**Solar desert survey rover**

**Who and why**
- We survey deserts for soil life and minerals, and build our own field equipment. Crews now walk the lines by hand. We want an unmanned, solar-powered rover that carries our instruments across dust, gravel and rock.
- Quantity: 1 a year.

**Travel**
- 0.9 m/s on the flat; 20° slopes on soft ground.
- 113 N m at any wheel for short pushes.
- All four wheels stay on the ground with one on a 0.3 m rock.
- At least 0.3 m clear under the body.
- Turning radius 2.5 m or less, to the body's middle.

**Size and mass**
- Fits a trailer bed 3.2 x 2.0 m, with wheels and viewing cameras straight ahead.
- 230 kg at most, instruments included.

**Power**
- 72 V, to suit our chargers.
- 7 hours at 380 W from storage alone.
- At least 450 W from full sun.

**Instruments**
- Viewing cameras at least 1.7 m above the ground.
- Our fluorescence camera (100 diameter, 215 long, 2.8 kg) looks straight down on a 100 x 100 mm field, through any of ten 25 mm filters. Its lamp uses six 20 mm filters.
- It must reach any spot across a 300 mm strip, with its window within 300 mm of the ground.
- Before a picture, the crust must be opened at least 250 mm wide and 15 mm deep, against 300 N of soil.
- Our spectrometer (340 x 115 x 300 mm, 7.2 kg) must see what the viewing cameras see.

**Safety and surroundings**
- People walk beside it. They must be able to stop it from both sides and from a distance.
- Fine dust, strong sun, cold nights, rough tracks.

**Maker**
- A small metal fabrication and machine shop.
- No machine can bore a finished frame or axle.
- No furnace takes large welded pieces.

# The design

**What the ground asks**

I work with 198 kg, so the weight is 198 x 9.81 = 1,942 N, or 486 N a wheel. On a 20° slope gravity pulls back with 664 N. Soft sand adds perhaps 0.15 of the load, 274 N. With wheels of 330 mm radius that is 938 / 4 x 0.33 = 77 N m a wheel, for long stretches. The short push is 113 N m.

The worst case for the structure is an axle resting on one wheel: 971 N at 820 mm from the middle, 796 N m. Nothing large can be heat-treated after welding, so I allow 110 MPa, the as-welded yield of 6061, near any weld in it.

**Steering without steering motors**

Skid steering is simplest. But rocks and panel area call for a wheelbase of 1,910 mm on a track of 1,640. In a pivot turn the tyres resist sideways at an arm of 955 mm while the drive acts at 820, so with equal grip both ways the wheels slip before the body turns. Four steered wheels would work, at the price of four more actuators, each with its seals.

I let each axle swing freely about a vertical pin at its middle, and steer it by the speed difference of its two wheels. With both axles at 23° the radius is 955 / tan 23° = 2.25 m. The price is that nothing locks the yaw: a spinning wheel lets the axle wander, so a potentiometer reads each axle's angle and the controller corrects it.

A square-ended body would have to stop 520 x tan 23° = 221 mm short to let the axles swing. I make it a hexagon with faces at the same 23°, and rubber buffers on those faces end the swing.

**Keeping four wheels down**

One wheel on a 0.3 m rock tilts its axle by asin(300 / 1640) = 10.5°. With one fixed axle, the body takes all of that whenever the fixed axle meets the rock. I let both axles roll and tie them through uprights, links and a balance beam under the deck, so that they roll equally and oppositely. The body then takes half, 5.3°, and each axle rolls 5.3° of its 9°.

At the end of the roll the linkage must not carry the rover. Its links lie 415 mm above the roll axis, so 796 N m would be 1.9 kN in a link and 159 MPa at the upright's welded foot. Instead the upright's hub lands on two blocks on the frame's nose. The moment reaches the hub through a 36 mm square on the roll shaft, at 796,000 / (0.208 x 36³) = 82 MPa in 42CrMo4.

The vertical pin runs in two spherical plain bearings 78 mm apart. They see 796 / 0.078 = 10.2 kN against a rating of 78.

**Bores that are never machined after welding**

The bores for both axles' pivots are cut before welding. The spherical bearings absorb the misalignment of their two seats. The roll bearings sit in a turned cartridge of 75.95 mm, bedded with epoxy in a 76.5 mm bore in the nose.

The axles are arched boxes of 3 mm laser-cut 6061, TIG welded, 110 mm high at the crown. With the pin's holes and the knuckle window taken out, the section modulus there is about 23,600 mm³, so 796 N m gives 34 MPa. The frame's outer rails are sawn 100 x 30 x 3 tube at 2.0 kg/m; steel of that section would be 5.8. Hoops of 30 mm tube carry a central spine and the deck.

**Wheels and their drives**

Laced bicycle wheels with 58 mm tyres are light and can be repaired anywhere, though weak against side blows. A chain from the body would have to cross two pivots in the sand, so each drive is a cartridge in the axle's end.

A 1.4 N m motor through a 100:1 strain-wave reducer gives about 98 N m at 70% efficiency. The reducer is rated at 87 and peaks at 204; the amplifier stops at 157. At 192°/s the rover does 3.35 x 0.33 = 1.1 m/s, with the motor at 3,200 of its 3,600 rpm. The wheel's middle plane lies between its two bearings, so the weight doesn't overhang them. A printed nylon can with O-rings shuts the motor, brake and encoder off from dust.

**Sun, storage and the stop**

Thirty-six 15 W modules give 540 W. They cover a deck of 2,072 x 1,570 mm in two halves, framed in welded tube under a 1 mm skin. Two 1,500 Wh packs hold 3,000 Wh; 7 hours at 380 W takes 2,660. Full packs stand at 84 V, so the amplifiers are 100 V types and a shunt regulator takes braking energy at 88 V.

A button on each slanted rear face, one at each long edge of the deck and a hand-held transmitter open one safety loop. One channel drops the drive contactor, the other removes the amplifiers' torque, and the wheel brakes fall in.

The rear buttons alone would leave a walker to reach about 0.55 m inside the deck's edge, near the rear wheel. The edge buttons sit midway between the wheels, in sealed boxes under the deck, and stand 33 mm out from it, still within the wheels' width. Each box hangs on a bracket of 4 mm sheet, welded to a rib and the deck's edge. A 250 N slap, 41 mm below the bracket's foot, bends it to about 57 MPa; 5052 annealed by a weld yields at about 65.

**Eyes that look where it steers**

A mast on the body would look straight ahead in a turn. On the front axle it turns with the steering. An upright leg 50 mm deep would overlap the deck's front edge by 21 mm, so the legs lean forward 15°. Two planetary gear motors pan and tilt a bar with three cameras and the spectrometer's optic. The 7.2 kg spectrometer stays in the body, joined by a fibre.

**Opening the soil, then looking at it**

The fluorescence camera hangs in a box that travels ±170 mm sideways and 250 mm down. I estimate the box at 10 kg, 98 N. The lift motor's 0.16 N m on a 2 mm lead gives 2π x 0.16 / 0.002 x 0.4 = 200 N, and a brake holds it. The traverse runs on dry polymer guides with one floating side, because dust and a welded frame would trouble tight ball guides.

A 300 mm steel blade on a hinged arm cuts as the rover reverses. The 300 N at about 415 mm below the hinge is 125 N m, or 1.5 kN at the actuator's 82 mm lever, against 2.5 kN. Fully down, the arm's horn rests on a fixed pin, so the cut bypasses the actuator. A stone that stops the rover at a grip of 0.6 brings 1,165 N and bends the S355 arm to about 210 MPa. That is the steady push alone: the rover's momentum adds to it, so a ploughing speed that spares the arm must be worked out before release. If the blade is forced up, two 3.2 mm brass necks shear at about 3.4 kN.

**One rover's worth of tooling**

Sheet is laser-cut and bent, tube sawn, and shafts and housings turned or milled. The side covers are ASA drawn over a wooden tool; the end covers are bent hot. Bushes of 6 mm in 9 mm holes let the side and front covers grow in the sun.

**Leads across moving joints**

Wheel leads run inside the beams, rise through grommets and loop over the pivots to clips on the nose. A service loop lets a drive come out with its plug on. Two lengths of conduit follow the imager.

**Putting it together**

Weld the frame, axles and deck, then drill for rivet nuts. Fit the end covers, roll shafts and imager, then the linkage and the two floors with their electronics. The plough, computer cards, batteries and tail follow, then the axles with their drives and wheels, the head, the deck with its edge buttons and the side covers. The packs lift out over the right side rail once that side's cover is off.

**Check against the brief**

- Speed: met, 1.1 m/s.
- 20° soft slope: to be tested. The average is 77 N m against 87 rated, or 81 at the tallied 208 kg, but the downhill pair may take more than its share. That share must be calculated first; above 87, the drives need a larger reducer.
- Wheel push of 113 N m: met, limit 157.
- 0.3 m rock: met, 5.3° of 9°.
- Clearance under the body: met, 350 mm at the stowed blade. The axles' outer ends are lower, at 280 mm.
- Turning radius: met, 2.25 m.
- Trailer bed: met, 2.85 x 1.74 m.
- Mass: to be weighed. I carry 198 kg; a tally of the pieces comes nearer 208, still under 230.
- Supply voltage: the bus is 72 V. Charging is to be tested, since the charger feeds the packs through a diode and the solar tracker, and full packs stand at 84 V. I still have to ask for your chargers' top voltage; unless it is a few volts higher than that, the tracker must be a type that can step up.
- 7 hours at 380 W: met with new, warm packs, 3,000 Wh against 2,660; to be tested after a cold night. Cold and age may take only 11%; if the pack maker's data show more, the packs need heating or more cells.
- Sun: to be tested. The modules are rated at 540 W, but heat, dust and the mast's shadow take some of it. They may take 90 W at most, and that sum is still to be done; if they take more, the deck needs stronger modules.
- Camera height: met, 1.92 m at the head's lenses even when looking down. Two more cameras, for driving, sit lower on the mast, at about 1.56 m.
- Imaging strip and window: met, 340 mm and 265 mm.
- Filters and spectrometer view: met, with ten and six places and an optic beside the cameras.
- Soil cut: met in size, 300 x 20 mm; the 300 N is to be tested in real crust.
- Stop from a distance: met, by the transmitter.
- Stop from both sides: met. Each long edge of the deck has a stop button midway between the wheels, in the same safety loop as the rear ones.
- Dust, sun and rough tracks: not shown. The drives are sealed and the fans filtered, but the imager's bay is open below, so dust inside the body is to be tested. The heat inside the body, and shock and fatigue in wheels and welds, remain to be calculated.

Weak spots I accept: a broken shear pin is replaced by hand, and the plough has no trip that resets itself. A deck corner may spring about 18 mm under a 400 N hand, an estimate still to be tested.

design.py (build123d, millimetres) builds the pieces and their assembly, and ends with product, the parts list, where each made piece names the folder of its shop programs. Its other words: bodies: what moves as one, the first standing still; joins: how the copies of a body hold; joints: a tree, each at 0 in the pose drawn; flexible: thin and springy; stops: copies that meet at the end of a range; loops: pins that close a linkage; couples: gears, screws, belts and cables; rolls: how it runs on the floor; cables: drawn only; order: each copy with the way it comes from, and how far; show: about six seconds of the product at work; along: threaded on before the wire is fixed; bends: pressed aside as the other moves; digs: goes into the ground; yearly: how many are made in a year; spec: the ratings, loads, sizes and flows of such a product; drives: what moves each axis; tools: tool points with their payload; tolerances: datums, sizes and fits that matter, by piece. Part 1 of 6:

FILE: design.py
"""A solar rover with two passively steered axles."""
from math import acos, asin, atan2, copysign, cos, degrees, pi, radians, sin, sqrt, tan

from build123d import *


WHEELBASE, TRACK, WHEEL_R, DROP = 1910, 1640, 330, 120
PIVOT_X, PIVOT_Z = WHEELBASE / 2, WHEEL_R + DROP
YAW = {"front": 12, "rear": -14}
YAW_LIMIT, ROLL_LIMIT = 23, 9

# Metric threads
PITCH = {2.5: 0.45, 3: 0.5, 4: 0.7, 5: 0.8, 6: 1, 8: 1.25, 10: 1.5}
CLEAR = {2.5: 2.9, 3: 3.4, 4: 4.5, 5: 5.5, 6: 6.6, 8: 9, 10: 11}
CAP_HEAD = {2.5: (4.5, 2), 3: (5.5, 2.5), 4: (7, 3), 5: (8.5, 4), 6: (10, 5), 8: (13, 6)}  # ISO 4762: head, key
BUTTON_HEAD = {3: (5.7, 1.65, 2), 4: (7.6, 2.2, 2.5), 5: (9.5, 2.75, 3), 6: (10.5, 3.3, 4)}  # ISO 7380: head, height, key
RIVET_NUT = {4: (6, 8.7, 4.5), 5: (7, 9.8, 5.5), 6: (9, 11.2, 6.5)}  # set in a 3 mm wall: hole, length, thread
BEARING_FIT, SHAFT_FIT, KEY_PLAY = 0.01, 0.005, 0.06  # K7 housings, k5 shafts, D10 keyways in hubs

# Wheel: 26 inch, ISO 5775 bead seat 559, 32 spokes crossed twice
TYRE_W, KNOB_H, KNOBS = 58, 4, 60
RIM_IN, BEAD_SEAT, RIM_OUT, RIM_W, RIM_WALL, VALVE_D = 530, 559, 571, 32, 2, 8
SPOKES, SPOKE_D, SPOKE_PITCH, SPOKE_HOLE, CROSS, NIPPLE_D = 32, 2, 0.45, 2.5, 2, 4
HUB_D, HUB_BORE, HUB_Z0, HUB_Z1 = 88, 79, -40, 50
FLANGE_D, FLANGE_PCD, FLANGE_Z, FLANGE_T = 112, 102, 34, 3
HUB_PCD, HUB_SCREWS, HUB_PILOT, HUB_SEAT, HUB_RECESS = 54, 6, 20, 40, 48

# Wheel drive; z runs outward from the wheel's middle plane
HOUSING_AF, HOUSING_D, HOUSING_Z0, HOUSING_Z1, NOSE_D, NOSE_Z = 93, 124, -110, -50, 76, 30.5
WHEEL_BEARING, WHEEL_BEARING_Z = (40, 62, 12), (-34, 8)
SEAL, SEAL_Z = (45, 62, 8), 22
STRAIN_WAVE_CUP_OD = 85  # circular spline outer diameter, h7
STRAIN_WAVE_CUP_W = 10  # circular spline width
STRAIN_WAVE_CUP_PCD = 75  # its bolt circle
STRAIN_WAVE_CUP_N = 12  # its screws, class 12.9; some makers drill 16 from size 17 up
STRAIN_WAVE_CUP_HOLE = 4.5  # its screw holes
STRAIN_WAVE_CUP_L = 37  # length over all
STRAIN_WAVE_CUP_PD = 63.5  # pitch diameter of the teeth
STRAIN_WAVE_CUP_BOSS = 40  # output boss diameter
STRAIN_WAVE_CUP_BORE = 20  # output boss bore, H7
STRAIN_WAVE_CUP_BPCD = 30  # output bolt circle
STRAIN_WAVE_CUP_BN = 8  # output screws
STRAIN_WAVE_CUP_BHOLE = 4.5  # output screw holes
STRAIN_WAVE_CUP_P = 5.2  # how far the input hub stands above the circular spline
STRAIN_WAVE_CUP_HUB = 25.1  # input hub diameter
STRAIN_WAVE_CUP_SHAFT = 11  # motor shaft bore, H7
STRAIN_WAVE_CUP_KEY = 4  # keyway width; 0: held by set screws alone
STRAIN_WAVE_CUP_KH = 1.8  # keyway depth in the hub
STRAIN_WAVE_CUP_SET = 4  # set screws in the hub, two at 90 degrees
RATIO, SPLINE_Z, CUP_ROOM = 100, -62, 66
SPLINE_D, SPLINE_W, BOSS_BORE, GENERATOR_BORE = STRAIN_WAVE_CUP_OD, STRAIN_WAVE_CUP_W, STRAIN_WAVE_CUP_BORE, STRAIN_WAVE_CUP_SHAFT
GENERATOR_Z = SPLINE_Z - SPLINE_W - STRAIN_WAVE_CUP_P
CUP_Z, BOSS_T = GENERATOR_Z + STRAIN_WAVE_CUP_L, 0.084 * STRAIN_WAVE_CUP_PD
ROTOR_BEARING, ROTOR_BEARING_Z = (12, 24, 6), (-86, -139)
RETAINER_D, RETAINER_PCD, RETAINER_T = 42, 33, 1.5  # it locates the front rotor bearing; the rear one floats on a wave spring
WAVE_D, WAVE_BORE, WAVE_T, WAVES, WAVE_ROOM, WAVE_BITE = 23.5, 18.6, 0.3, 3, 1.6, 0.15
LEAD_SLOT, LEAD_SLOT_Z = (8, 24, 10), -139  # width, length, depth
STATOR_D, STATOR_BORE, ROTOR_BORE, STACK_Z0, STACK_Z1, WINDING = 60, 44, 33, -126, -94, 5
MOTOR_D, MOTOR_FLANGE_Z, BRAKE_Z = 66, -91, -145
BRAKE_D, BRAKE_L, BRAKE_PCD, ENCODER_D, ENCODER_L, ENCODER_PCD = 56, 31, 48, 38, 14, 30
DRIVE_KEY, DRIVE_KEY_Z = (4, 4, 12), (-69.5, -156)
HOUSING_SCREW_X, HOUSING_SCREW_Z = 35.5, (-98, -62)
HOUSING_SHIM, FRICTION_SHIM, DOWEL, DOWEL_SEAT = 0.5, 0.15, (3, 12), 2.98
CUP_PILOT, MOTOR_PILOT, STATOR_SEAT = BOSS_BORE - 0.01, SPLINE_D - 0.02, STATOR_D + 0.05  # the reducer asks for 0.02 of runout, so each pilot is turned to its measured bore
CAN_D, CAN_BORE, CAN_KNEE, CAN_END, CAN_END_D, CAN_T, CAN_SCREW = 83, 78, -184, -216, 60, 3, (41, 26)
CAN_SEAT, CAN_ROOT, CAN_CORD, CAN_SPIGOT = SPLINE_D + 1, 82.6, 2, 10  # the O-ring's root and cord; the spigot's length
CAN_LID_ROOT, CAN_LID_BORE, CAN_EAR = 74.6, 70, 5
PLUG_THREAD, PLUG_L, PLUG_REACH = 20, 36, 30

# Axle: a welded box; y runs along it and z up from the pivot
BEAM_W, BEAM_T, BEAM_END, CROWN_H = 100, 3, 770, 110
BEAM_TOP = [(345, CROWN_H / 2, 1400), (635, BEAM_W / 2 - DROP, 40), (BEAM_END, BEAM_W / 2 - DROP)]
BEAM_BOTTOM = [(340, -CROWN_H / 2, 1450), (625, -BEAM_W / 2 - DROP, 40), (BEAM_END, -BEAM_W / 2 - DROP)]
OVAL_Y, OVAL_Z, OVAL_SLOPE, OVAL = 470, -62, 17, (150, 54)
KNUCKLE_WINDOW = (98, 52)
WEB_HOLE, WEB_HOLES = 6, [(85, 28), (85, -32), (318, -6)]
GROMMET_Y, GROMMET_HOLE, GROMMET_BORE = 75, 25, 15  # the plugs pass the hole, and a split grommet closes it
WEB_RIB, DRAIN_Y, DRAIN_D = (20, 96, 6), 690, 8
MAST_RIB, MAST_RIB_HOLE, MAST_RIB_PITCH = (96, 6), (56, 60), 42

# Pivot
KING_BEARING, KING_RING_W, KING_SPHERE, KING_BEARING_Z = (20, 35, 16), 12, 29, 31  # ISO 12240-1, series E
KINGPIN_D, KINGPIN_L, KING_NUT, KING_COLLAR, KING_FLATS = 25, 94, (25, 38, 7), 36, 30
CAP_D, CAP_SPIGOT, CAP_PCD, CAP_T, SEAT_T, KING_SHIM = 84, 54, 70, 5, 10, 0.5
KNUCKLE_D, KNUCKLE_AF, KNUCKLE_FLAT, NECK_D, ROLL_NUT = 56, 44, 63, 48, (30, 45, 7)
ROLL_BEARING, ROLL_BEARING_Z, ROLL_END = (35, 62, 14), (-199, -119), -211
CARTRIDGE_D, CARTRIDGE_BED, CARTRIDGE_FLANGE, CARTRIDGE_PCD = 76, 76.5, 100, 88
ARM_SQUARE, ARM_HUB_Z, ARM_HUB_T, ARM_HUB_WAIST, ARM_HUB_TOP = 36, -102, 30, (24, 33), 55
SQUARE_BAND = 0.015  # each flat of the roll shaft's square, plus or minus
ROLL_STOP_T, ROLL_STOP_FROM, ROLL_STOP_TO = 20, 32, 46
POT_THREAD, POT_REACH = 10, 16

# Frame: a hexagon of 100 x 30 tube
BODY_HALF, VEE_ANGLE, NOSE_X, NOSE_BOX, NOSE_WALL, NOSE_TOP = 520, 23, 850, 100, 6, 505
RAIL_W, RAIL_H, WALL, BELLY = 30, 100, 3, 380
RAIL_TOP = BELLY + RAIL_H
TIP_X = NOSE_X + NOSE_BOX / 2 * tan(radians(VEE_ANGLE))
CORNER_X = TIP_X - BODY_HALF * tan(radians(VEE_ANGLE))
BEARER_H, FLOOR_BEARER_X, BAY_X, BAY_HALF, FLOOR_T = 50, 600, 140, 245, 3
BEARER_SCREW_Y, SIDE_SCREW_X, VEE_SCREW_U = (-430, -220, 220, 430), 480, (150, 330, 500)
HOOP_X, HOOP_TUBE, HOOP_R, HOOP_TOP = 560, 30, 90, 893
SPINE, SPINE_X0, SPINE_X1 = 40, -945, 1200
POST, CORNER_POST_U, CORNER_POST_TOP, NOSE_POST_Y, NOSE_POST_L = 25, 444, 785, 100, 260
YAW_BUFFER, BUFFER_U, BOSS_D = (40, 30, 8, 23), 300, 32  # diameter, height, thread, stud

# Clips that hold the axles' cables at the nose
CLIP_X, CLIP_Z = 775, 490
AXLE_BUNDLE = 15  # diameter of the bundle that each holds
P_CLIP_W = 12  # width of the steel band
P_CLIP_T = 0.8  # thickness of the band
P_CLIP_LINER = 1.5  # thickness of the rubber under the band
P_CLIP_BEND = 1.5  # inner radius of the upper leg's bend
P_CLIP_HOLE = 5.3  # screw hole
P_CLIP_HX = 7  # from the bundle's side to the screw
P_CLIP_END = 6  # from the screw to the legs' end
P_CLIP_RUN = 6.74  # straight rubber on the lower leg
P_CLIP_ARC = 293  # how far the rubber goes round the loop
P_CLIP_WIDE = 14.4  # width over the rubber

# Averaging linkage
UPRIGHT_W, UPRIGHT_D, UPRIGHT_LEAN, UPRIGHT_TOP = 50, 25, 7.5, 845
RUNG_PITCH, RUNG_WINDOW, RUNGS = 37, (26, 30), 9
ROD_END_D = 8  # bore in the ball (H7)
ROD_END_TH = 8  # thread
ROD_END_PITCH = 1.25  # thread pitch
ROD_END_B = 12  # ball width
ROD_END_C = 9  # eye width
ROD_END_HEAD = 24  # eye diameter
ROD_END_BALL = 15.88  # ball diameter
ROD_END_H = 42  # ball's centre to the end of the stud
ROD_END_TL = 25  # thread length
LINK_Z, LINK_L, LUG_T, BALL_SPACER = 865, 120, 8, 5
BALANCE_W, BALANCE_H, BALANCE_Z, BALANCE_PIN, BALANCE_BUSH = 60, 30, 913, 20, 24
BUSH_FLANGE, PIN_HEAD, PIN_FLATS, PIN_THREAD, PIN_WASHER = (28, 2), (30, 6), 24, 18, (10.5, 20, 2)
ROLL_BUFFER, ROLL_SQUEEZE, HOOP_BOSS = (25, 20, 6, 18), 3, 23

COVER_T, COVER_TOP, COVER_SEAM_Y, COVER_CORNER_R, COVER_SCREW_Z = 2, 868, 420, 60, (520, 755)
COVER_HOLE, COVER_BUSH = 9, (6, 13, 1.5)  # hole; neck, flange and its thickness: the covers can grow in the sun
HEM_H, HEM_OUT, HEM_RAMP, HEM_R = 24, 2, 6, 6  # a step along the side covers' lower edge
RECESS_Y, RECESS_SCREW_V, CREASE_R = (130, 310), (85, 185), 10
PANEL, PANEL_T = [(154, 497), (454, 497), (454, 775), (293, 775)], 3
PANEL_SCREWS, STOP_AT, DISPLAY_AT, DISPLAY = [(182, 510), (300, 760)], (258, 576), (372, 704), (110, 92)
KEY_AT, SOCKET_AT, TOGGLE_U, TOGGLE_Z, CHARGE_AT = (326, 564), (283, 648), (327, 363, 399), 619, (400, 680)

# Solar deck: two halves of 9 x 2 modules, each of 5 x 5 cells
DECK_X, DECK_HALF, DECK_SEAM, RIB_PITCH, ROWS = 85, 785, 2, 228, 9
RIB_W, RIB_H, RIB_WALL, SKIN_T, EDGE_SLOT, EDGE_SLOT_R = 20, 30, 1.5, 1, (192, 18), 6
DECK_L, DECK_Z = ROWS * RIB_PITCH + RIB_W, HOOP_TOP + SPINE
MODULE, MODULE_Y, CELLS, CELL_GAP = (214, 358, 2), (208, 592), 5, 2.5
STRINGER_Y, STRINGER_WALL, JUNCTION_ROWS, JUNCTION_Y = 370, 2, (1, 4, 7), (270, 620)
HINGE_X, HINGE_L, HINGE_PITCH, HINGE_SCREW_Y, HINGE_T, SLEEVE_D = (-990, -342, 342, 990), 64, 44, 12, 2, 8
EDGE_STOP, EDGE_STOP_T, EDGE_STOP_GAP, EDGE_GLAND = (68, 68, 53), 4, 5, (16, 20)  # the box's width, height and depth; its bracket's thickness; the room above it; its gland's diameter and length

# Tail
SHELF_T, SHELF = 4, [(1150, -455, 10), (1290, -455, 60), (1440, -190, 300), (1440, 150, 300), (1275, 450, 20), (1150, 450, 10)]
SHELF_SCREW_X, CROSSBAR_X, FOOT_V, FOOT_W, FOOT_T = (1162, 1186), 1212, (72, 235), 30, 8
BOOM_T, BOOM_V, BOOM_END_X, BOOM_DEPTH, STRUT, STRUT_V = 2, 100, 1320, 55, 20, 210
BRACE_REACH, BRACE_V, BRACE_BAR, BRACE_T = 110, 110, 14, 4
ANTENNA_AT, ANTENNA_H, WHIP_AT, WHIP_H, DOME_AT = (1245, 408), 550, (1215, -425), 220, (1275, -310)
WEATHER_AT, WEATHER, SUN_AT, SUN, CUPS_AT, CUPS_H = (1330, -105), (210, 230, 55), (1360, 80), (100, 100, 115), (1290, 270), 135

# Mast: two rolled legs that lean forward
MAST_LEAN, MAST_FOOT_Y, MAST_TOP, LEG_W, LEG_D, LEG_WALL = 15, 318, 1878, 40, 50, 2
LEG_R, LEG_ARC, LEG_STRAIGHT, LEG_STOCK, LEG_HOLE = 3200, 23, 100, 30, 20
SHADE_DOWN, SHADE_T, NAV_Y, NAV_X = 300, 3, 92, -45
TIE_ANGLE, TIE_W, TIE_T = 14, 4.8, 0.8  # the cable tie, down the left leg's arc

# Head
HEAD_PAN, HEAD_TILT = 0, 90
CASE_HALF, CASE_Z, CASE_FLOOR, CASE_TOP, LID_TOP, CASE_SCREW = 48, 6, 16, 30, 40, 39
PAN_MODULE, PAN_TEETH, PAN_GEAR_Z, PAN_GEAR_W, PAN_BEARING = 1, (43, 80), 19, 8, (15, 28, 7)
MOTOR_KEY, PAN_KEY, PAN_WHEEL_BORE, YOKE_BORE = (2, 2, 10), (4, 4, 10), 18, 14
PAN_DOWEL, PAN_DOWEL_AT, PAN_DOWEL_IN = (4, 16), (34, -55), 10
PAN_POST, PAN_POST_R, PAN_PIN, PAN_PIN_IN, PIN_PRESS = (5, 24), 47, (5, 28), 12, 0.02  # they meet 174 degrees to either side
PAN_MOTOR_Y = -PAN_MODULE * sum(PAN_TEETH) / 2
GEARMOTOR_D, GEARMOTOR_L, GEARMOTOR_PCD, GEARMOTOR_PILOT, GEARMOTOR_SHAFT = 32, 112, 26, 19, 8
YOKE_Z, YOKE_BASE, YOKE_X, YOKE_Y, CHEEK_T, TILT_Z, TILT_BEARING = 41, 14, 22, 35, 8, 88, (8, 16, 5)
MOTOR_PLATE_T, BLOCK_X, BLOCK_Y, BAR_Z, BAR_T, BAR_X = 4, 15, 26, 40, 6, (-62, 12)
CAMERA, CAMERA_PITCH, CAMERA_X, CAMERA_Y, OPTIC_Y = (85, 44, 44), 40, -42, (-240, 70, 380), -183

# Imager slides; x from the bay's middle
TRAVERSE, LIFT = 170, 250
GUIDE, GUIDE_L, GUIDE_SCREW_Y, GUIDE_BLOCK, GUIDE_H, GUIDE_PITCH, BLOCK_Y_AT = 15, 640, (-300, -180, -60, 60, 180, 300), (34, 61), 28, 26, 105
CARRIAGE_Z, PLATE_T, CARRIAGE_HALF = BELLY + BEARER_H + GUIDE_H, 6, (262, 165)
BRACKET_Y, BRACKET_SCREW, BRACKET_PITCH, BRACKET_REACH, BRACKET_T, BRACKET_W = 310, 26, 18, 45, 4, 40
TRAVERSE_Z = CARRIAGE_Z - BRACKET_REACH
SERVO, SERVO_L, SERVO_PITCH, SERVO_PILOT, LEAD_D, LEAD = 38, 62, 26, 20, 10, 2
ROD_D, ROD_X, ROD_TOP, LIFT_Y, BUSH_PITCH, BUSH_L = 16, 165, 830, 44, 38, 70
JOURNAL, GUIDE_FLOAT = (8, 14), 0.5
BELLY_BEND_Y, BELLY_FOOT, BELLY_SCREW, BELLY_TOE, BELLY_PITCH, BELLY_REACH = 415, 28, 17, 25, 47, 78  # both cameras look at the ground under the imager
CONDUIT_X, CONDUIT_CLIP, CONDUIT_HOLE, LIFT_LEAD_AT, LIFT_GROMMET = 215, (140, 139), (70, 75), (185, 85), (20, 12)
CONDUIT_D, CONDUIT_R, GLAND_D, GLAND_AF, GLAND_THREAD, GLAND_L, GLAND_NUT = 21, 64, 32, 36, 15, 26, 7  # its four leads fill 46% of the 16.5 bore

# Fluorescence imager
BOX_HALF, BOX_T, BOX_LIP, BOX_FLOOR, BOX_TOP, PILLAR = (130, 120), 1.5, 28, 518, 790, 15
BOX_SCREW_Z, OPTIC_DECK, OPTIC_DECK_T, CCD_X = (560, 750), 562, 4, 10
SKIN_HOLE, SKIN_HOLE_Y, SKIN_HOLE_Z = 10, 42, 615
FILTERS = {"emission": ((-45, 0), 55, 10, 25), "excitation": ((62, -66), 32, 6, 20)}  # axis, radius, count, filter
STEPPER, STEPPER_PITCH, FILTER_Z = 28, 23, 545
PUMP_X, PUMP_Y, LANCE_Y, LANCE_L, FLASH_SUPPLY_AT = (-62, -8, 46), 88, 75, 166, (-82, -72)
IMAGER_FAN, IMAGER_FAN_AT = (80, 71.5), (-70, 74)  # size, screw pitch; it blows filtered air in, which leaves at the two windows
LENS_PORT, PORT_GLASS = 50, 60  # a glass under the floor shuts spray and dust out, and is wiped from below
LENS_WAY, LAMP_WAY, BAFFLE_GAP, FILTER_T = 44, 18, 0.5, 5

# Plough
PLOUGH_X, PLOUGH_Z, PLOUGH_REACH, PLOUGH_DOWN, HORN_R, HORN_T = -550, 405, 542, 48, 90, 8
PLOUGH_ARM, PLOUGH_WALL, PLOUGH_ARM_Z, PLOUGH_ARM_X, PLOUGH_HUB, ACTUATOR_X = (40, 20), 3, 361, (10, 490), 26, -270
BLADE, BLADE_FOLD, BLADE_BEND, BEVEL, BEVEL_LAND = (200, 300, 3), 9, 12, 20, 0.5  # depth, width, thickness; the wings' angle and radius
PIN_D, PIVOT_D, CHEEK_PLATE, CHEEK_PLAY, FORK_T, DOWN_STOP = 10, 16, 8, 0.3, 6, 58  # the last: how far up the horn's edge the stop lies
E_CLIPS = {PIN_D: (8, 16, 1), PIVOT_D: (12, 23, 1.3)}  # DIN 6799: groove, outside, thickness
SHEAR_NECK, SHEAR_GROOVE = 3.2, 1.5  # two brass necks part at 3.4 kN, with 830 N upward on the blade

COMPUTER_X, COMPUTER_Y, COMPUTER_TOP, COMPUTER_T, CARD_PITCH = (-535, -135), (150, 480), 790, 2, 62
BATTERY, BATTERY_AT, STRAP_X, STRAP_W, STRAP_T = (176, 300, 135), (494, 235), 50, 30, 2
PAD_T, PAD_GAP, CARD_Z = 3, 2, 222
BOARD, BOARD_AT, BOARD_HOLES, STANDOFF_H = (170, 120, 2.4), (-236, -140), (78, 53), 12
TERMINAL_Y, INLET_X, OUTLET_X = 48, (-57, -21), range(-66, 67, 22)  # the two packs; tracker, converters, four amplifiers, shunt regulator
CONTACTOR_X, PRECHARGE_AT = (4, 28), (16, 26)  # the contactor's two studs; the precharge relay's terminal
LID_H, LID_T, LID_FOOT, LID_GROMMET = 64, 2, 16, (16, 12)
LIVE_LAMP, SIGHT_HOLE = (78, 19), 6  # the lamp that shows a live drive bus, and its hole in the cover
FAN, FAN_T, FAN_FILTER_T = (120, 105), 25, 8  # size, screw pitch
UNITS = {  # size, places
    "Servo amplifier": ((130, 30, 80), [(-490, y) for y in (-100, -160, -220, -280)]),
    "Spectrometer": ((340, 115, 300), [(-400, -415)]),
    "Converter": ((60, 120, 45), [(x, -275) for x in (-350, -270, -190)]),
    "Power tracker": ((80, 200, 70), [(-662, -160)]),
    "Power monitor": ((80, 110, 60), [(-662, 200)]),
    "Contactor": ((60, 80, 60), [(-382, -135)]),
    "Precharge relay": ((60, 80, 40), [(-500, 90)]),
    "Shunt regulator": ((200, 80, 60), [(-330, 90)]),
    "Array switch": ((80, 110, 60), [(-662, 60)]),
    "Coil supply": ((70, 40, 30), [(-662, -28)]),
    "Fuse box": ((96, 130, 36), [(-178, -412)]),
    "Data radio": ((70, 110, 35), [(670, -130)]),
    "GPS receiver": ((60, 90, 35), [(655, 255)]),
    "Stop receiver": ((70, 110, 35), [(670, 130)]),
    "Safety relay": ((60, 90, 45), [(655, -255)]),
    "Gyro": ((90, 70, 60), [(490, 0)]),
}
FUSES = {  # the converters' volts, and the amperes of each lead's blade fuse
    24: {"imager": 10, "drivers": 7.5, "stop": 2},
    12: {"rack": 5, "spectrometer": 5, "fan": 1, "radio": 1},
    5: {"rack": 25, "display": 1, "GPS": 1},
}
FUSE_BANK_PITCH, FUSE_PITCH, FUSE_BASE = 30, 24, 20

LANES = {  # bundles along the body, each toward the electronics
    "left": [(655, -370, 470), (560, -455, 455), (200, -455, 455), (-80, -440, 460), (-175, -335, 485)],
    "right": [(655, 365, 470), (560, 440, 455), (200, 445, 455), (0, 430, 500)],
    "front": [(-670, 100, 535), (-400, 112, 540), (-160, 112, 540)],
    "roof": [(625, 380, 815), (480, 400, 825), (40, 400, 825)],
}
LANE_PITCH, SLOT_R = 7, 4.3
SERVICE_LOOP = [(25, 520, -58), (30, 460, -40), (5, 425, -38), (-28, 460, -60), (-25, 515, -88), (5, 540, -102), (28, 500, -88), (15, 430, -58)]  # a drive draws out of its axle with the plug on
TILT_LOOP = [(-105, -150, 60), (-135, -140, -20), (-145, -112, -105), (-142, -68, -135), (-128, -32, -100), (-102, -22, -56)]  # it hangs slack, and reaches round the pan case at either end of the pan
LEAD_COIL = [(20, 32, -4), (55, 30, 3), (100, 28, 7), (145, 26, 10), (190, 24, 13), (235, 21, 15), (280, 16, 17), (320, 10, 17)]  # angle, radius, depth in the can's lid

# ---- Ways of building
UP = (Align.CENTER, Align.CENTER, Align.MIN)
DOWN = (Align.CENTER, Align.CENTER, Align.MAX)
CUT = Mode.SUBTRACT
SIDES = (-1, 1)
FLIP = Rot(180, 0, 0)


def sind(angle):
    return sin(radians(angle))


def cosd(angle):
    return cos(radians(angle))


def tand(angle):
    return tan(radians(angle))


def facing(origin, z, x=None):
    """A place whose z axis, and x axis if given, point that way."""
    return Plane(origin=origin, z_dir=z, x_dir=x).location


def ring(pcd, count, z=0, start=0, down=False):
    """Places evenly spaced on a bolt circle."""
    return [Rot(0, 0, start + 360 * k / count) * Pos(pcd / 2, 0, z) * (FLIP if down else Pos()) for k in range(count)]


def grid(xs, ys, z=0, down=False):
    return [Pos(x, y, z) * (FLIP if down else Pos()) for x in xs for y in ys]


def both(size):
    return (-size, size)


def on(at, places):
    """Places on a piece, as seen from what carries the piece."""
    return [at * place for place in places]


def within(at, places):
    """Places as seen from the piece that lies at `at`."""
    return on(at.inverse(), places)


def lifted(places, height):
    return [place * Pos(0, 0, height) for place in places]


def sketch(plane, corners):
    """The face inside corners (x, y) or (x, y, radius)."""
    ends = []
    for before, corner, after in zip([corners[-1], *corners], corners, [*corners[1:], corners[0]]):
        p = Vector(*corner[:2])
        u, v = (Vector(*before[:2]) - p).normalized(), (Vector(*after[:2]) - p).normalized()
        radius, half = corner[2] if len(corner) > 2 else 0, acos(max(-1, min(1, u.dot(v)))) / 2
        ends.append((p + u * radius / tan(half), p + (u + v).normalized() * (radius / sin(half) - radius), p + v * radius / tan(half)) if radius else (p,))
    with BuildSketch(plane) as face:
        with BuildLine():
            for this, following in zip(ends, [*ends[1:], ends[0]]):
                if len(this) == 3:
                    ThreePointArc(*this)
                if (this[-1] - following[0]).length > 1e-6:
                    Line(this[-1], following[0])
        make_face()
    return face.sketch


def slab(plane, corners, thickness, mode=Mode.ADD):
    """Extrudes an outline along its plane's normal."""
    extrude(sketch(plane, corners), amount=thickness, dir=plane.z_dir, mode=mode)


def oblong(x0, x1, y0, y1, radius=0):
    return [(x0, y0, radius), (x1, y0, radius), (x1, y1, radius), (x0, y1, radius)]


def block(x0, x1, y0, y1, z0, z1, radius=0, mode=Mode.ADD):
    slab(Plane.XY.offset(z0), oblong(x0, x1, y0, y1, radius), z1 - z0, mode)


def rod(places, d, length, mode=Mode.ADD):
    """Cylinders that stand on the places."""
    with Locations(*places):
        Cylinder(d / 2, length, align=UP, mode=mode)


def lathe(profile, mode=Mode.ADD):
    """Revolves corners (diameter, z) or (diameter, z, chamfer) about Z."""
    corners = []
    for before, corner, after in zip([profile[-1], *profile], profile, [*profile[1:], profile[0]]):
        p = Vector(corner[0] / 2, corner[1])
        cut = [p + (Vector(q[0] / 2, q[1]) - p).normalized() * corner[2] for q in (before, after)] if len(corner) > 2 else [p]
        corners += [(q.X, q.Y) for q in cut]
    revolve(sketch(Plane.XZ, corners), Axis.Z, mode=mode)


def centre_hole(z):
    """The corners of a 60 degree centre in a shaft's lower end."""
    return [(0, z + 2), (4 * tand(30), z)]


def sleeve(outer, bore, z0, z1, edge=0.0):
    extra = (edge,) if edge else ()
    lathe([(bore, z0, *extra), (outer, z0, *extra), (outer, z1, *extra), (bore, z1, *extra)])


def drilled(places, d, depth):
    """Holes that go down from the places."""
    with Locations(*places):
        Cylinder(d / 2, depth, align=DOWN, mode=CUT)


def tapped(places, d, depth):
    """Blind threads; the core hole runs three pitches deeper."""
    drilled(places, d, depth)
    drilled(places, d - PITCH[d], depth + 3 * PITCH[d])


def tube(length, width, height, wall, mitres=(0, 0)):
    """Rectangular tube along X, centred, its width along Y; a mitre lengthens the +y side at the end and shortens it at the start."""
    extra = width * max(abs(tand(m)) for m in mitres)
    Box(length + 2 * extra, width, height)
    Box(length + 2 * extra, width - 2 * wall, height - 2 * wall, mode=CUT)
    for side, mitre in zip(SIDES, mitres):
        if extra:
            split(bisect_by=Plane((side * length / 2, 0, 0), z_dir=(-side * cosd(mitre), side * sind(mitre), 0)))


def strip(line, thickness):
    """The outline of a bent strip that lies to the left of the corners of `line`."""
    other = []
    for k, corner in enumerate(line):
        p = Vector(*corner[:2])
        u = (p - Vector(*line[k - 1][:2]) if k else Vector(*line[1][:2]) - p).normalized()
        v = (Vector(*line[k + 1][:2]) - p).normalized() if k < len(line) - 1 else u
        q = p + Vector(-u.Y - v.Y, u.X + v.X) * thickness / (1 + u.dot(v))
        other.append((q.X, q.Y, corner[2] - copysign(thickness, u.cross(v).Z) if len(corner) > 2 else 0))
    return [*line, *other[::-1]]


def fold(plane, a, b, thickness, radius, angle):
    """Bends the sheet on `plane` along its edge a to b (the sheet lies left of it), upward if the angle is positive. Gives the plane of the flange, x from b to a."""
    start, end = plane.from_local_coords(b), plane.from_local_coords(a)
    edge = Plane(start, x_dir=end - start, z_dir=plane.z_dir)
    centre = thickness + radius if angle > 0 else -radius
    section = sketch(Plane(edge.location * Rot(90, 0, 0)), oblong(0, (end - start).length, 0, thickness))
    revolve(section, Axis(start + plane.z_dir * centre, edge.x_dir * copysign(1, angle)), abs(angle))
    return Plane(edge.location * Pos(0, 0, centre) * Rot(angle, 0, 0) * Pos(0, 0, -centre))


def laid(plane, points):
    """Points in space as corners on a plane."""
    return [(q.X, q.Y) for q in (plane.to_local_coords(Vector(p)) for p in points)]


def hexagon(across, z0, z1, mode=Mode.ADD):
    slab(Plane.XY.offset(z0), [(across / sqrt(3) * cosd(a), across / sqrt(3) * sind(a)) for a in range(0, 360, 60)], z1 - z0, mode)


# ---- Standard parts


def make_cap_screw(d, length):
    head, key = CAP_HEAD[d]
    with BuildPart() as screw:
        lathe([(0, -length), (d, -length, d / 10), (d, 0), (head, 0), (head, d, d / 10), (0, d)])
        hexagon(key, 0.45 * d, d, CUT)
    return screw.part


def make_button_screw(d, length):
    head, height, key = BUTTON_HEAD[d]
    with BuildPart() as screw:
        lathe([(0, -length), (d, -length, d / 10), (d, 0), (head, 0), (head, 0.15 * height), (0.85 * head, 0.6 * height), (0.5 * head, height), (0, height)])
        hexagon(key, 0.3 * height, height, CUT)
    return screw.part


def make_nut(d, across, height, collar=0):
    with BuildPart() as nut:
        hexagon(across, 0, height)
        if collar:
            rod([Pos(0, 0, height)], 0.9 * across, collar)
        Hole(d / 2)
    return nut.part


def make_rivet_nut(d):
    outer, length, thread = RIVET_NUT[d]
    with BuildPart() as nut:  # without the small head, which sinks into the hole's edge, and the fold behind the wall
        lathe([(d + 0.6, 0), (outer, 0), (outer, -length, 0.3), (d, -length), (d, thread - length), (d + 0.6, thread - length)])
    return nut.part


def make_pin(d, length):
    with BuildPart() as pin:
        lathe([(0, 0), (d, 0, d / 16), (d, length, d / 16), (0, length)])
    return pin.part


def make_stud(d, length):
    with BuildPart() as stud:
        lathe([(0, 0), (d, 0), (d, length, d / 8), (0, length)])
    return stud.part


def make_grommet(hole, bore, wall):
    lip = hole + 5
    with BuildPart() as grommet:
        lathe([(bore, 2, 0.4), (lip, 2, 0.8), (lip, 0), (hole, 0), (hole, -wall), (lip, -wall), (lip, -wall - 2, 0.8), (bore, -wall - 2, 0.4)])
    return grommet.part


def make_washer(bore, outer, thickness):
    with BuildPart() as washer:
        sleeve(outer, bore, 0, thickness)
    return washer.part


def make_inner_ring(bore, outer, width):
    with BuildPart() as race:
        lathe([(bore, 0, 0.3), (bore + 0.32 * (outer - bore), 0), (bore + 0.32 * (outer - bore), width), (bore, width, 0.3)])
    return race.part


def make_outer_ring(bore, outer, width):
    """With its balls and seals."""
    gap, lip = bore + 0.32 * (outer - bore) + 0.1, outer - 0.32 * (outer - bore)
    with BuildPart() as race:
        lathe([(gap, 0.3), (lip, 0.3), (lip, 0), (outer, 0, 0.3), (outer, width, 0.3), (lip, width), (lip, width - 0.3), (gap, width - 0.3)])
    return race.part


def make_key(width, height, length):
    """DIN 6885 A, lying along X on z = 0."""
    with BuildPart() as key:
        with BuildSketch():
            SlotOverall(length, width)
        extrude(amount=height)
    return key.part


def keyseat(at, width, length, depth):
    """A seat for a DIN 6885 key that lies at `at`."""
    with BuildSketch(Plane(at)) as seat:
        SlotOverall(length, width)
    extrude(seat.sketch, amount=depth, mode=CUT)


# ---- Wheel
HUB_BOLTS = ring(HUB_PCD, HUB_SCREWS, HUB_RECESS)
SPOKE_TURN = 720 * CROSS / SPOKES  # between a spoke's hole in the hub and its hole in the rim
VALVE = Rot(0, 0, 180 / SPOKES) * facing((BEAD_SEAT / 2 + 1.5, 0, 0), (-1, 0, 0))


def spoke_line(k):
    """Spoke k: the middle of its hole in the hub, its elbow and its seat in the rim. Odd ones leave the outer flange; every other pair leads, on the flange's outside."""
    side, leads, angle = SIDES[k % 2], SIDES[k // 2 % 2], 360 * k / SPOKES
    hole = Vector(FLANGE_PCD / 2 * cosd(angle), FLANGE_PCD / 2 * sind(angle), side * FLANGE_Z)
    seat = Vector(RIM_IN / 2 * cosd(angle + leads * SPOKE_TURN), RIM_IN / 2 * sind(angle + leads * SPOKE_TURN), side * 2)
    return hole, hole + Vector(0, 0, side * leads * (FLANGE_T / 2 + 1.9)), seat


def spoke_place(k):
    hole, elbow, seat = spoke_line(k)
    return facing(hole, elbow - hole, (seat.X - hole.X, seat.Y - hole.Y, 0))


def nipple_place(k):
    _, elbow, seat = spoke_line(k)
    return facing(seat, seat - elbow)


def make_spoke(k):
    here = spoke_place(k).inverse()
    elbow, nipple = (here * Pos(spoke_line(k)[1])).position, here * nipple_place(k)
    with BuildPart() as spoke:
        lathe([(0, -FLANGE_T / 2 - 1.2), (4, -FLANGE_T / 2 - 1.2), (4, -FLANGE_T / 2), (2.3, -FLANGE_T / 2), (2.3, elbow.Z + 1.3), (0, elbow.Z + 1.3)])
        rod([facing(elbow, nipple.position - elbow)], SPOKE_D, (nipple.position - elbow).length + RIM_WALL + 1)
    return spoke.part


def make_nipple():
    with BuildPart() as nipple:
        lathe([(SPOKE_D, -9), (NIPPLE_D, -9), (NIPPLE_D, RIM_WALL), (NIPPLE_D + 2.5, RIM_WALL), (NIPPLE_D + 2.5, RIM_WALL + 2.5, 0.8), (SPOKE_D, RIM_WALL + 2.5)])
    return nipple.part


def make_rim():
    w, t = RIM_W / 2, RIM_WALL
    with BuildPart() as rim:
        lathe([(RIM_IN, -7), (RIM_IN + 16, -w), (RIM_OUT, -w), (RIM_OUT, t - w), (BEAD_SEAT, t - w), (BEAD_SEAT, w - t), (RIM_OUT, w - t), (RIM_OUT, w), (RIM_IN + 16, w), (RIM_IN, 7)])
        lathe([(RIM_IN + 18, t - w), (BEAD_SEAT - 3, t - w), (BEAD_SEAT - 3, w - t), (RIM_IN + 18, w - t), (RIM_IN + 6, 6.5), (RIM_IN + 6, -6.5)], CUT)
        seats = [nipple_place(k) for k in range(SPOKES)]
        rod(lifted(seats, -2), NIPPLE_D + 0.5, 6, CUT)
        rod(lifted(seats, t), 8, 16, CUT)
        rod([VALVE], VALVE_D + 0.5, 20, CUT)
    return rim.part


def casing(inset):
    """The tyre's section, from bead to bead."""
    crown, bead, wide = WHEEL_R - KNOB_H - inset, RIM_W / 2 - RIM_WALL - inset, TYRE_W / 2 - 2 - inset
    half = [(BEAD_SEAT / 2 + (1 if inset else 0), bead), (RIM_OUT / 2 + 1 + inset / 3, bead), (crown - 28 + inset, wide + 2, 12 - inset), (crown, wide - 5, 17 - inset)]
    return [(r, -z, *round_) for r, z, *round_ in half] + half[::-1]


def make_tyre():
    with BuildPart() as tyre:
        revolve(sketch(Plane.XZ, casing(0)), Axis.Z)
        revolve(sketch(Plane.XZ, casing(3)), Axis.Z, mode=CUT)
        lathe([(BEAD_SEAT, -11), (BEAD_SEAT + 4, -11), (BEAD_SEAT + 4, 11), (BEAD_SEAT, 11)], CUT)
        with Locations(*ring(2 * WHEEL_R - 6.2, KNOBS)):
            Box(6, 15, 15)
        with Locations(*[p * Rot(0, -40 * side, 0) for side in SIDES for p in ring(2 * WHEEL_R - 14.2, KNOBS, side * 20.2, 180 / KNOBS)]):
            Box(7, 17, 13)
    return tyre.part


def make_inner_tube():
    with BuildPart() as inner:
        revolve(sketch(Plane.XZ, casing(3)), Axis.Z)
        revolve(sketch(Plane.XZ, [(r + (1 if r < BEAD_SEAT / 2 + 2 else 0), *rest) for r, *rest in casing(4)]), Axis.Z, mode=CUT)
        rod([VALVE], VALVE_D, 40)
    return inner.part


def make_hub():
    flanges = [corner for z in both(FLANGE_Z) for corner in ((HUB_D, z - FLANGE_T / 2), (FLANGE_D, z - FLANGE_T / 2), (FLANGE_D, z + FLANGE_T / 2), (HUB_D, z + FLANGE_T / 2))]
    with BuildPart() as hub:
        lathe([(HUB_BORE, HUB_Z0, 0.5), (HUB_D, HUB_Z0, 0.5), *flanges, (HUB_D, HUB_Z1, 1), (74, HUB_Z1, 0.5), (74, HUB_RECESS), (HUB_PILOT, HUB_RECESS),
               (HUB_PILOT, HUB_SEAT), (HUB_BORE, HUB_SEAT)])
        drilled(HUB_BOLTS, CLEAR[6], HUB_RECESS - HUB_SEAT)
        drilled([Pos(spoke_line(k)[0]) * (Pos() if k % 2 else FLIP) * Pos(0, 0, FLANGE_T / 2) for k in range(SPOKES)], SPOKE_HOLE, FLANGE_T)
    return hub.part


# ---- Wheel drive
REDUCER_AT = Pos(0, 0, SPLINE_Z) * Rot(0, 180, 0)
SPLINE_BOLTS = ring(STRAIN_WAVE_CUP_PCD, STRAIN_WAVE_CUP_N, MOTOR_FLANGE_Z, 15, down=True)
BOSS_BOLTS = ring(STRAIN_WAVE_CUP_BPCD, STRAIN_WAVE_CUP_BN, CUP_Z - BOSS_T - 3, down=True)
BRAKE_BOLTS = ring(BRAKE_PCD, 3, BRAKE_Z - BRAKE_L, 30, down=True)
ENCODER_BOLTS = ring(ENCODER_PCD, 2, BRAKE_Z - BRAKE_L - ENCODER_L, down=True)
ENCODER_SET = facing((0, -9, BRAKE_Z - BRAKE_L - 7.5), (0, -1, 0))
HOUSING_BOLTS = [facing((x, side * HOUSING_AF / 2, z), (0, side, 0)) for side in SIDES for x in both(HOUSING_SCREW_X) for z in HOUSING_SCREW_Z]
DRIVE_KEYS = [facing((0, d / 2 - 2.5, z), (0, 1, 0), (0, 0, 1)) for d, z in zip((GENERATOR_BORE, ROTOR_BEARING[0]), DRIVE_KEY_Z)]
DOWELS = ring(STRAIN_WAVE_CUP_BPCD, 4, CUP_Z + 0.5, 180 / STRAIN_WAVE_CUP_BN)
HOUSING_SHIMS = [facing((0, side * HOUSING_AF / 2, sum(HOUSING_SCREW_Z) / 2), (0, side, 0), (1, 0, 0)) for side in SIDES]
WHEEL_SEATS, ROTOR_SEAT = (WHEEL_BEARING[0] + SHAFT_FIT, SEAL[0]), ROTOR_BEARING[0] + SHAFT_FIT
MOTOR_LEAD = facing((0, MOTOR_D / 2 - LEAD_SLOT[2], LEAD_SLOT_Z), (0, 1, 0), (0, 0, 1))
RETAINER_BOLTS = ring(RETAINER_PCD, 3, ROTOR_BEARING_Z[0] - RETAINER_T, down=True)
CAN_BOLTS = grid(*map(both, CAN_SCREW), HOUSING_Z0 - CAN_T, down=True)
CAN_LID_BOLTS = grid(*map(both, CAN_SCREW[::-1]), CAN_KNEE - CAN_T, down=True)
CAN_SOCKET = Pos(0, 0, CAN_END) * Rot(0, 180, 0)


def make_drive_housing():
    seat, width = WHEEL_BEARING[1] - BEARING_FIT, WHEEL_BEARING[2]
    inner, outer = WHEEL_BEARING_Z[0] + width, WHEEL_BEARING_Z[1]
    with BuildPart() as housing:
        lathe([(CAN_SEAT, HOUSING_Z0, 0.5), (HOUSING_D, HOUSING_Z0, 1), (HOUSING_D, HOUSING_Z1), (BEAM_W, HOUSING_Z1), (BEAM_W, HOUSING_Z1 + 7, 1), (NOSE_D, HOUSING_Z1 + 7),
               (NOSE_D, NOSE_Z, 1), (seat, NOSE_Z, 1), (seat, outer), (seat - 5, outer), (seat - 5, inner), (seat, inner), (seat, CUP_Z + 4, 0.5), (CUP_ROOM, CUP_Z + 4),
               (CUP_ROOM, SPLINE_Z), (SPLINE_D, SPLINE_Z), (SPLINE_D, MOTOR_FLANGE_Z - 1), (CAN_SEAT, MOTOR_FLANGE_Z - 2)])
        with Locations(*ring(HOUSING_AF + 20, 4, HOUSING_Z0)):  # flats that lie in the axle's box
            Box(20, HOUSING_D, HOUSING_Z1 - HOUSING_Z0, align=UP, mode=CUT)
        tapped(lifted(SPLINE_BOLTS, MOTOR_FLANGE_Z - SPLINE_Z), 4, 12.5)
        tapped(HOUSING_BOLTS, 5, 11)
        tapped(lifted(CAN_BOLTS, -CAN_T), 3, 8)
    return housing.part


def make_housing_shim():
    """Picked in thickness to fill the welded box."""
    with BuildPart() as shim:
        block(*both(HOUSING_SCREW_X + 4.5), *both(26), 0, HOUSING_SHIM, 3)
        rod(within(HOUSING_SHIMS[0], HOUSING_BOLTS[:4]), CLEAR[5], HOUSING_SHIM, CUT)
    return shim.part


def make_wheel_shaft():
    seat, end, shoulder = WHEEL_SEATS[0], WHEEL_BEARING_Z[0] + 0.2, WHEEL_BEARING_Z[1] + WHEEL_BEARING[2]
    with BuildPart() as shaft:
        lathe([(0, end + 5), (BOSS_BORE, end + 5), (BOSS_BORE, end, 0.5), (seat, end, 1), (seat, shoulder), (SEAL[0], shoulder, 1), (SEAL[0], HUB_SEAT - 8, 0.8), (70, HUB_SEAT - 8, 0.5),
               (70, HUB_SEAT, 0.5), (HUB_PILOT - 0.04, HUB_SEAT), (HUB_PILOT - 0.04, HUB_RECESS, 0.5), (0, HUB_RECESS)])
        drilled(lifted(HUB_BOLTS, HUB_SEAT - HUB_RECESS), 6, 8)
        tapped(ring(STRAIN_WAVE_CUP_BPCD, STRAIN_WAVE_CUP_BN, end, down=True), 4, 12.5)
        rod(DOWELS, DOWEL_SEAT, DOWEL[1] + 0.7, CUT)
    return shaft.part


def make_wheel_bearing_spacer():
    with BuildPart() as spacer:
        sleeve(WHEEL_BEARING[0] + 6, WHEEL_BEARING[0] + 0.2, WHEEL_BEARING_Z[0] + WHEEL_BEARING[2], WHEEL_BEARING_Z[1], 0.4)
    return spacer.part


def make_preload_disc():
    """Clamps the bearing pair and centres the flexspline; four dowels pass its torque to the wheel shaft."""
    pilot, face, back = CUP_PILOT, WHEEL_BEARING_Z[0], CUP_Z + FRICTION_SHIM
    with BuildPart() as disc:
        lathe([(0, CUP_Z - 4), (pilot, CUP_Z - 4, 0.5), (pilot, back), (46, back, 0.5), (46, face, 0.5), (pilot, face), (pilot, face + 4, 0.5), (0, face + 4)])
        drilled(BOSS_BOLTS, CLEAR[4], 20)
        rod(lifted(DOWELS, -1), *DOWEL, CUT)
    return disc.part


def make_friction_shim():
    with BuildPart() as shim:
        sleeve(STRAIN_WAVE_CUP_BOSS, BOSS_BORE + 0.4, 0, FRICTION_SHIM)
        rod(ring(STRAIN_WAVE_CUP_BPCD, STRAIN_WAVE_CUP_BN), CLEAR[4], FRICTION_SHIM, CUT)
    return shim.part


def make_flexspline_ring():
    with BuildPart() as washer:
        sleeve(STRAIN_WAVE_CUP_BOSS + 2, BOSS_BORE - 2, 0, 3)
        drilled(ring(STRAIN_WAVE_CUP_BPCD, STRAIN_WAVE_CUP_BN, 3), CLEAR[4], 3)
    return washer.part


def make_wheel_seal():
    bore, outer, width = SEAL
    with BuildPart() as seal:
        lathe([(outer, 0), (outer, width), (bore, width), (bore + 2, width - 2), (bore, 2), (bore + 3, 1), (bore + 5, width - 2), (outer - 3, width - 2), (outer - 3, 0)])
    return seal.part


def make_strain_wave_cup_circular_spline():
    with BuildPart() as ring:
        Cylinder(STRAIN_WAVE_CUP_OD / 2, STRAIN_WAVE_CUP_W, align=(Align.CENTER, Align.CENTER, Align.MIN))
        chamfer(ring.edges().filter_by(GeomType.CIRCLE), 0.01 * STRAIN_WAVE_CUP_OD)
        Hole(0.501 * STRAIN_WAVE_CUP_PD)  # the fine teeth (0.2 to 1 mm high) are drawn as smooth faces
        with PolarLocations(STRAIN_WAVE_CUP_PCD / 2, STRAIN_WAVE_CUP_N):
            Hole(STRAIN_WAVE_CUP_HOLE / 2)
    return ring.part


def make_strain_wave_cup_flexspline():
    r, t = 0.4965 * STRAIN_WAVE_CUP_PD, 0.012 * STRAIN_WAVE_CUP_PD  # outside radius and wall of the cup
    low, b = STRAIN_WAVE_CUP_P + STRAIN_WAVE_CUP_W - STRAIN_WAVE_CUP_L, STRAIN_WAVE_CUP_BOSS / 2
    with BuildPart() as cup:
        with BuildSketch(Plane.XZ):
            with BuildLine():
                Polyline((0, low), (b, low), (b, low + t / 2), (r - 4 * t, low + t / 2), (r - t / 2, low + 4 * t), (r - t / 2, -t), (r, 0), (r, STRAIN_WAVE_CUP_W),
                         (r - 1.5 * t, STRAIN_WAVE_CUP_W), (r - 1.5 * t, -t), (r - 1.5 * t, low + 4.5 * t), (r - 4.5 * t, low + 1.5 * t), (b, low + 1.5 * t), (b, low + 7 * t), (0, low + 7 * t), close=True)
            make_face()
        revolve(axis=Axis.Z)
        Hole(STRAIN_WAVE_CUP_BORE / 2)
        with PolarLocations(STRAIN_WAVE_CUP_BPCD / 2, STRAIN_WAVE_CUP_BN):
            Hole(STRAIN_WAVE_CUP_BHOLE / 2)
    return cup.part


def make_strain_wave_cup_wave_generator():
    ball, mid = 0.07 * STRAIN_WAVE_CUP_PD, 0.41 * STRAIN_WAVE_CUP_PD  # balls of the thin bearing and their circle; its ellipse (a few tenths) isn't drawn
    up = (Align.CENTER, Align.CENTER, Align.MAX)
    with BuildPart() as plug:
        with Locations((0, 0, STRAIN_WAVE_CUP_W - 0.3)):
            Cylinder(0.475 * STRAIN_WAVE_CUP_PD, STRAIN_WAVE_CUP_W - 0.3, align=up)
        with BuildSketch(Plane.XY.offset(STRAIN_WAVE_CUP_W)):  # gap between the races, where the balls show
            Circle(mid + 0.4 * ball)
            Circle(mid - 0.4 * ball, mode=Mode.SUBTRACT)
        extrude(amount=-STRAIN_WAVE_CUP_W / 2, mode=Mode.SUBTRACT)
        with Locations((0, 0, STRAIN_WAVE_CUP_W / 2)):
            with PolarLocations(mid, 23):
                Sphere(ball / 2)
        with Locations((0, 0, STRAIN_WAVE_CUP_W + STRAIN_WAVE_CUP_P)):
            Cylinder(STRAIN_WAVE_CUP_HUB / 2, STRAIN_WAVE_CUP_W + STRAIN_WAVE_CUP_P, align=up)
            Hole(STRAIN_WAVE_CUP_SHAFT / 2)
            if STRAIN_WAVE_CUP_KEY:
                with Locations((0, STRAIN_WAVE_CUP_SHAFT / 4 + STRAIN_WAVE_CUP_KH / 2, 0)):
                    Box(STRAIN_WAVE_CUP_KEY, STRAIN_WAVE_CUP_SHAFT / 2 + STRAIN_WAVE_CUP_KH, 3 * (STRAIN_WAVE_CUP_W + STRAIN_WAVE_CUP_P), mode=Mode.SUBTRACT)
        with Locations(Location((0, -STRAIN_WAVE_CUP_HUB / 4, STRAIN_WAVE_CUP_W + STRAIN_WAVE_CUP_P / 2), (90, 0, 0)), Location((STRAIN_WAVE_CUP_HUB / 4, 0, STRAIN_WAVE_CUP_W + STRAIN_WAVE_CUP_P / 2), (0, 90, 0))):
            Cylinder(STRAIN_WAVE_CUP_SET / 2, STRAIN_WAVE_CUP_HUB / 2, mode=Mode.SUBTRACT)
    return plug.part

def make_motor_shield():
    """Its spigot in the stator's seat lines up the two rotor bearings."""
    front, back = SPLINE_Z - SPLINE_W, ROTOR_BEARING_Z[0]
    seat, width, spigot = ROTOR_BEARING[1] - BEARING_FIT, ROTOR_BEARING[2], STATOR_SEAT - 0.02
    with BuildPart() as shield:
        lathe([(seat, back, 0.5), (spigot - 8, back), (spigot - 8, back - 2), (spigot, back - 2, 0.3), (spigot, back), (MOTOR_PILOT, back, 0.5), (MOTOR_PILOT, front, 0.5), (CUP_ROOM, front),
               (CUP_ROOM, GENERATOR_Z - 1), (seat - 3, GENERATOR_Z - 1), (seat - 3, back + width), (seat, back + width)])
        drilled(SPLINE_BOLTS, CLEAR[4], 40)
        drilled(RETAINER_BOLTS, 3, 12)
    return shield.part


def make_bearing_retainer():
    """Holds the front bearing against the wave generator's thrust."""
    with BuildPart() as retainer:
        sleeve(RETAINER_D, ROTOR_BEARING[1] - 3, ROTOR_BEARING_Z[0] - RETAINER_T, ROTOR_BEARING_Z[0])
        drilled(RETAINER_BOLTS, CLEAR[3], RETAINER_T)
    return retainer.part


def make_wave_spring():
    """One turn with a gap; its crests stand a little into both seats."""
    swing = (WAVE_ROOM - WAVE_T) / 2 + WAVE_BITE
    with BuildPart() as spring:
        planes = [Plane(Rot(0, 0, a) * Pos(0, 0, WAVE_ROOM / 2 + swing * sind(WAVES * a)) * Rot(90, 0, 0)) for a in range(10, 351, 10)]
        loft([sketch(plane, oblong(WAVE_BORE / 2, WAVE_D / 2, *both(WAVE_T / 2))) for plane in planes], ruled=True)
    return spring.part


def make_motor_housing():
    """The rear bearing slides in its seat; the stator's lead leaves along a slot."""
    front, back = ROTOR_BEARING_Z
    seat, width, throat = ROTOR_BEARING[1] + BEARING_FIT, ROTOR_BEARING[2], 18
    with BuildPart() as housing:
        lathe([(throat, BRAKE_Z), (MOTOR_D, BRAKE_Z, 1), (MOTOR_D, MOTOR_FLANGE_Z), (MOTOR_PILOT, MOTOR_FLANGE_Z, 0.5), (MOTOR_PILOT, front, 0.5), (STATOR_SEAT, front, 0.5),
               (STATOR_SEAT, STACK_Z0), (STATOR_D - 3, STACK_Z0), (STATOR_D - 3, back + width), (seat, back + width, 0.5), (seat, back - WAVE_ROOM), (throat, back - WAVE_ROOM)])
        drilled(SPLINE_BOLTS, CLEAR[4], 10)
        drilled(lifted(BRAKE_BOLTS, -BRAKE_L), 3, 12)
        keyseat(MOTOR_LEAD, *LEAD_SLOT)
    return housing.part


def make_motor_stator():
    inner, outer = STATOR_BORE + 2, STATOR_D - 5
    with BuildPart() as stator:
        sleeve(STATOR_D, STATOR_BORE, STACK_Z0, STACK_Z1)
        sleeve(outer, inner, STACK_Z0 - WINDING, STACK_Z1 + WINDING, 1)
    return stator.part


def make_motor_rotor():
    with BuildPart() as rotor:
        sleeve(STATOR_BORE - 1.2, ROTOR_BORE, STACK_Z0, STACK_Z1)
    return rotor.part


def make_rotor_shaft():
    seat, front, back = ROTOR_SEAT, ROTOR_BEARING_Z[0], ROTOR_BEARING_Z[1] + ROTOR_BEARING[2]
    tail, nose, slip, step = BRAKE_Z - 18, SPLINE_Z - 0.3, ROTOR_BEARING[0] - 0.03, ROTOR_BEARING_Z[1] - 1
    with BuildPart() as shaft:
        lathe([*centre_hole(tail - 24), (8, tail - 24, 0.5), (8, tail), (slip, tail, 0.5), (slip, step - 1), (seat, step), (seat, back), (15, back), (15, STACK_Z0 - 3),
               (ROTOR_BORE + 3, STACK_Z0 - 3), (ROTOR_BORE + 3, STACK_Z0), (ROTOR_BORE - 0.04, STACK_Z0),
               (ROTOR_BORE - 0.04, STACK_Z1, 0.5), (15, STACK_Z1), (15, front), (seat, front), (seat, GENERATOR_Z), (GENERATOR_BORE - 0.02, GENERATOR_Z), (GENERATOR_BORE - 0.02, nose, 0.5), (0, nose)])
        tapped([Pos(0, 0, nose)], 4, 8.5)
        for place in DRIVE_KEYS:
            keyseat(place, DRIVE_KEY[0], DRIVE_KEY[2], 3)
    return shaft.part


def make_brake_body():
    """Flange, armature and coil."""
    with BuildPart() as brake:
        lathe([(22, BRAKE_Z), (BRAKE_D, BRAKE_Z), (BRAKE_D, BRAKE_Z - BRAKE_L, 1), (14, BRAKE_Z - BRAKE_L), (14, BRAKE_Z - 19), (22, BRAKE_Z - 19), (22, BRAKE_Z - 10.2), (42, BRAKE_Z - 10.2), (42, BRAKE_Z - 4.8), (22, BRAKE_Z - 4.8)])
        drilled(BRAKE_BOLTS, CLEAR[3], BRAKE_L)
        drilled(lifted(ENCODER_BOLTS, -ENCODER_L), 3, 8)
    return brake.part


def make_brake_disc():
    with BuildPart() as disc:
        sleeve(41, 20, BRAKE_Z - 10, BRAKE_Z - 5)
        sleeve(20, ROTOR_BEARING[0], BRAKE_Z - 17, BRAKE_Z - 5)
        block(-DRIVE_KEY[0] / 2, DRIVE_KEY[0] / 2, 0, ROTOR_BEARING[0] / 2 + 1.8, BRAKE_Z - 17, BRAKE_Z, mode=CUT)
    return disc.part


def make_encoder_body():
    face = BRAKE_Z - BRAKE_L
    with BuildPart() as body:
        lathe([(0, face - ENCODER_L), (ENCODER_D, face - ENCODER_L, 1), (ENCODER_D, face), (10, face), (10, face - 2), (24, face - 2), (24, face - 12), (0, face - 12)])
        drilled(ENCODER_BOLTS, CLEAR[3], ENCODER_L)
        rod([ENCODER_SET], CLEAR[3], ENCODER_D / 2, CUT)
    return body.part


def make_encoder_disc():
    face = BRAKE_Z - BRAKE_L
    with BuildPart() as disc:
        sleeve(13, 8, face - 10, face - 3)
        sleeve(23, 13, face - 5, face - 4)
        drilled([ENCODER_SET], 3, 6)
    return disc.part


def sealed_spigot(seat, root, z):
    """The corners of a spigot that stands on z, with an O-ring's groove in its middle."""
    d, (low, high) = seat - 0.4, (z + CAN_SPIGOT / 2 + dz for dz in both(0.7 * CAN_CORD))
    return [(d, z), (d, low), (root, low), (root, high), (d, high), (d, z + CAN_SPIGOT, 1), (0, z + CAN_SPIGOT)]


def can_ears(z):
    block(*both(CAN_SCREW[1] + CAN_EAR), *both(CAN_SCREW[0] + CAN_EAR), z, z + CAN_T, CAN_EAR - 1)


def make_motor_can():
    """Shuts motor, brake and encoder off from the sand in the axle; it slides over them with their leads hanging out of its open end."""
    with BuildPart() as can:
        block(*both(HOUSING_AF / 2 - 0.5), *both(HOUSING_AF / 2 - 0.5), HOUSING_Z0 - CAN_T, HOUSING_Z0, 14)
        can_ears(CAN_KNEE)
        lathe([(0, CAN_KNEE), (CAN_D, CAN_KNEE), (CAN_D, HOUSING_Z0), *sealed_spigot(CAN_SEAT, CAN_ROOT, HOUSING_Z0)])
        lathe([(0, CAN_KNEE), (CAN_BORE + 1.6, CAN_KNEE), (CAN_BORE, CAN_KNEE + 1), (CAN_BORE, HOUSING_Z0 + CAN_SPIGOT), (0, HOUSING_Z0 + CAN_SPIGOT)], CUT)
        drilled(CAN_BOLTS, CLEAR[3], CAN_T)
        drilled(CAN_LID_BOLTS, CLEAR[3], 2 * CAN_T)
    return can.part


def make_can_lid():
    """Carries the socket; the leads are plugged into its back while it is held clear, and coil up inside it."""
    flange, tip = CAN_KNEE - CAN_T, CAN_KNEE + CAN_SPIGOT
    with BuildPart() as lid:
        can_ears(flange)
        lathe([(0, CAN_END), (CAN_END_D, CAN_END), (CAN_D, flange), (CAN_D, CAN_KNEE), *sealed_spigot(CAN_BORE, CAN_LID_ROOT, CAN_KNEE)])
        lathe([(0, CAN_END + CAN_T), (CAN_END_D - 3, CAN_END + CAN_T), (CAN_LID_BORE, CAN_KNEE - 12), (CAN_LID_BORE, tip), (0, tip)], CUT)
        drilled([CAN_SOCKET], 22.4, CAN_T)
        drilled(CAN_LID_BOLTS, CLEAR[3], CAN_T)
    return lid.part


def make_can_seal(root):
    with BuildPart() as seal:
        Torus((root + CAN_CORD) / 2, CAN_CORD / 2)
    return seal.part


def make_drive_socket():
    with BuildPart() as socket:
        lathe([(0, -12), (22, -12, 0.5), (22, 0), (28, 0), (28, 3), (PLUG_THREAD, 3), (PLUG_THREAD, 15, 0.5), (0, 15)])
    return socket.part
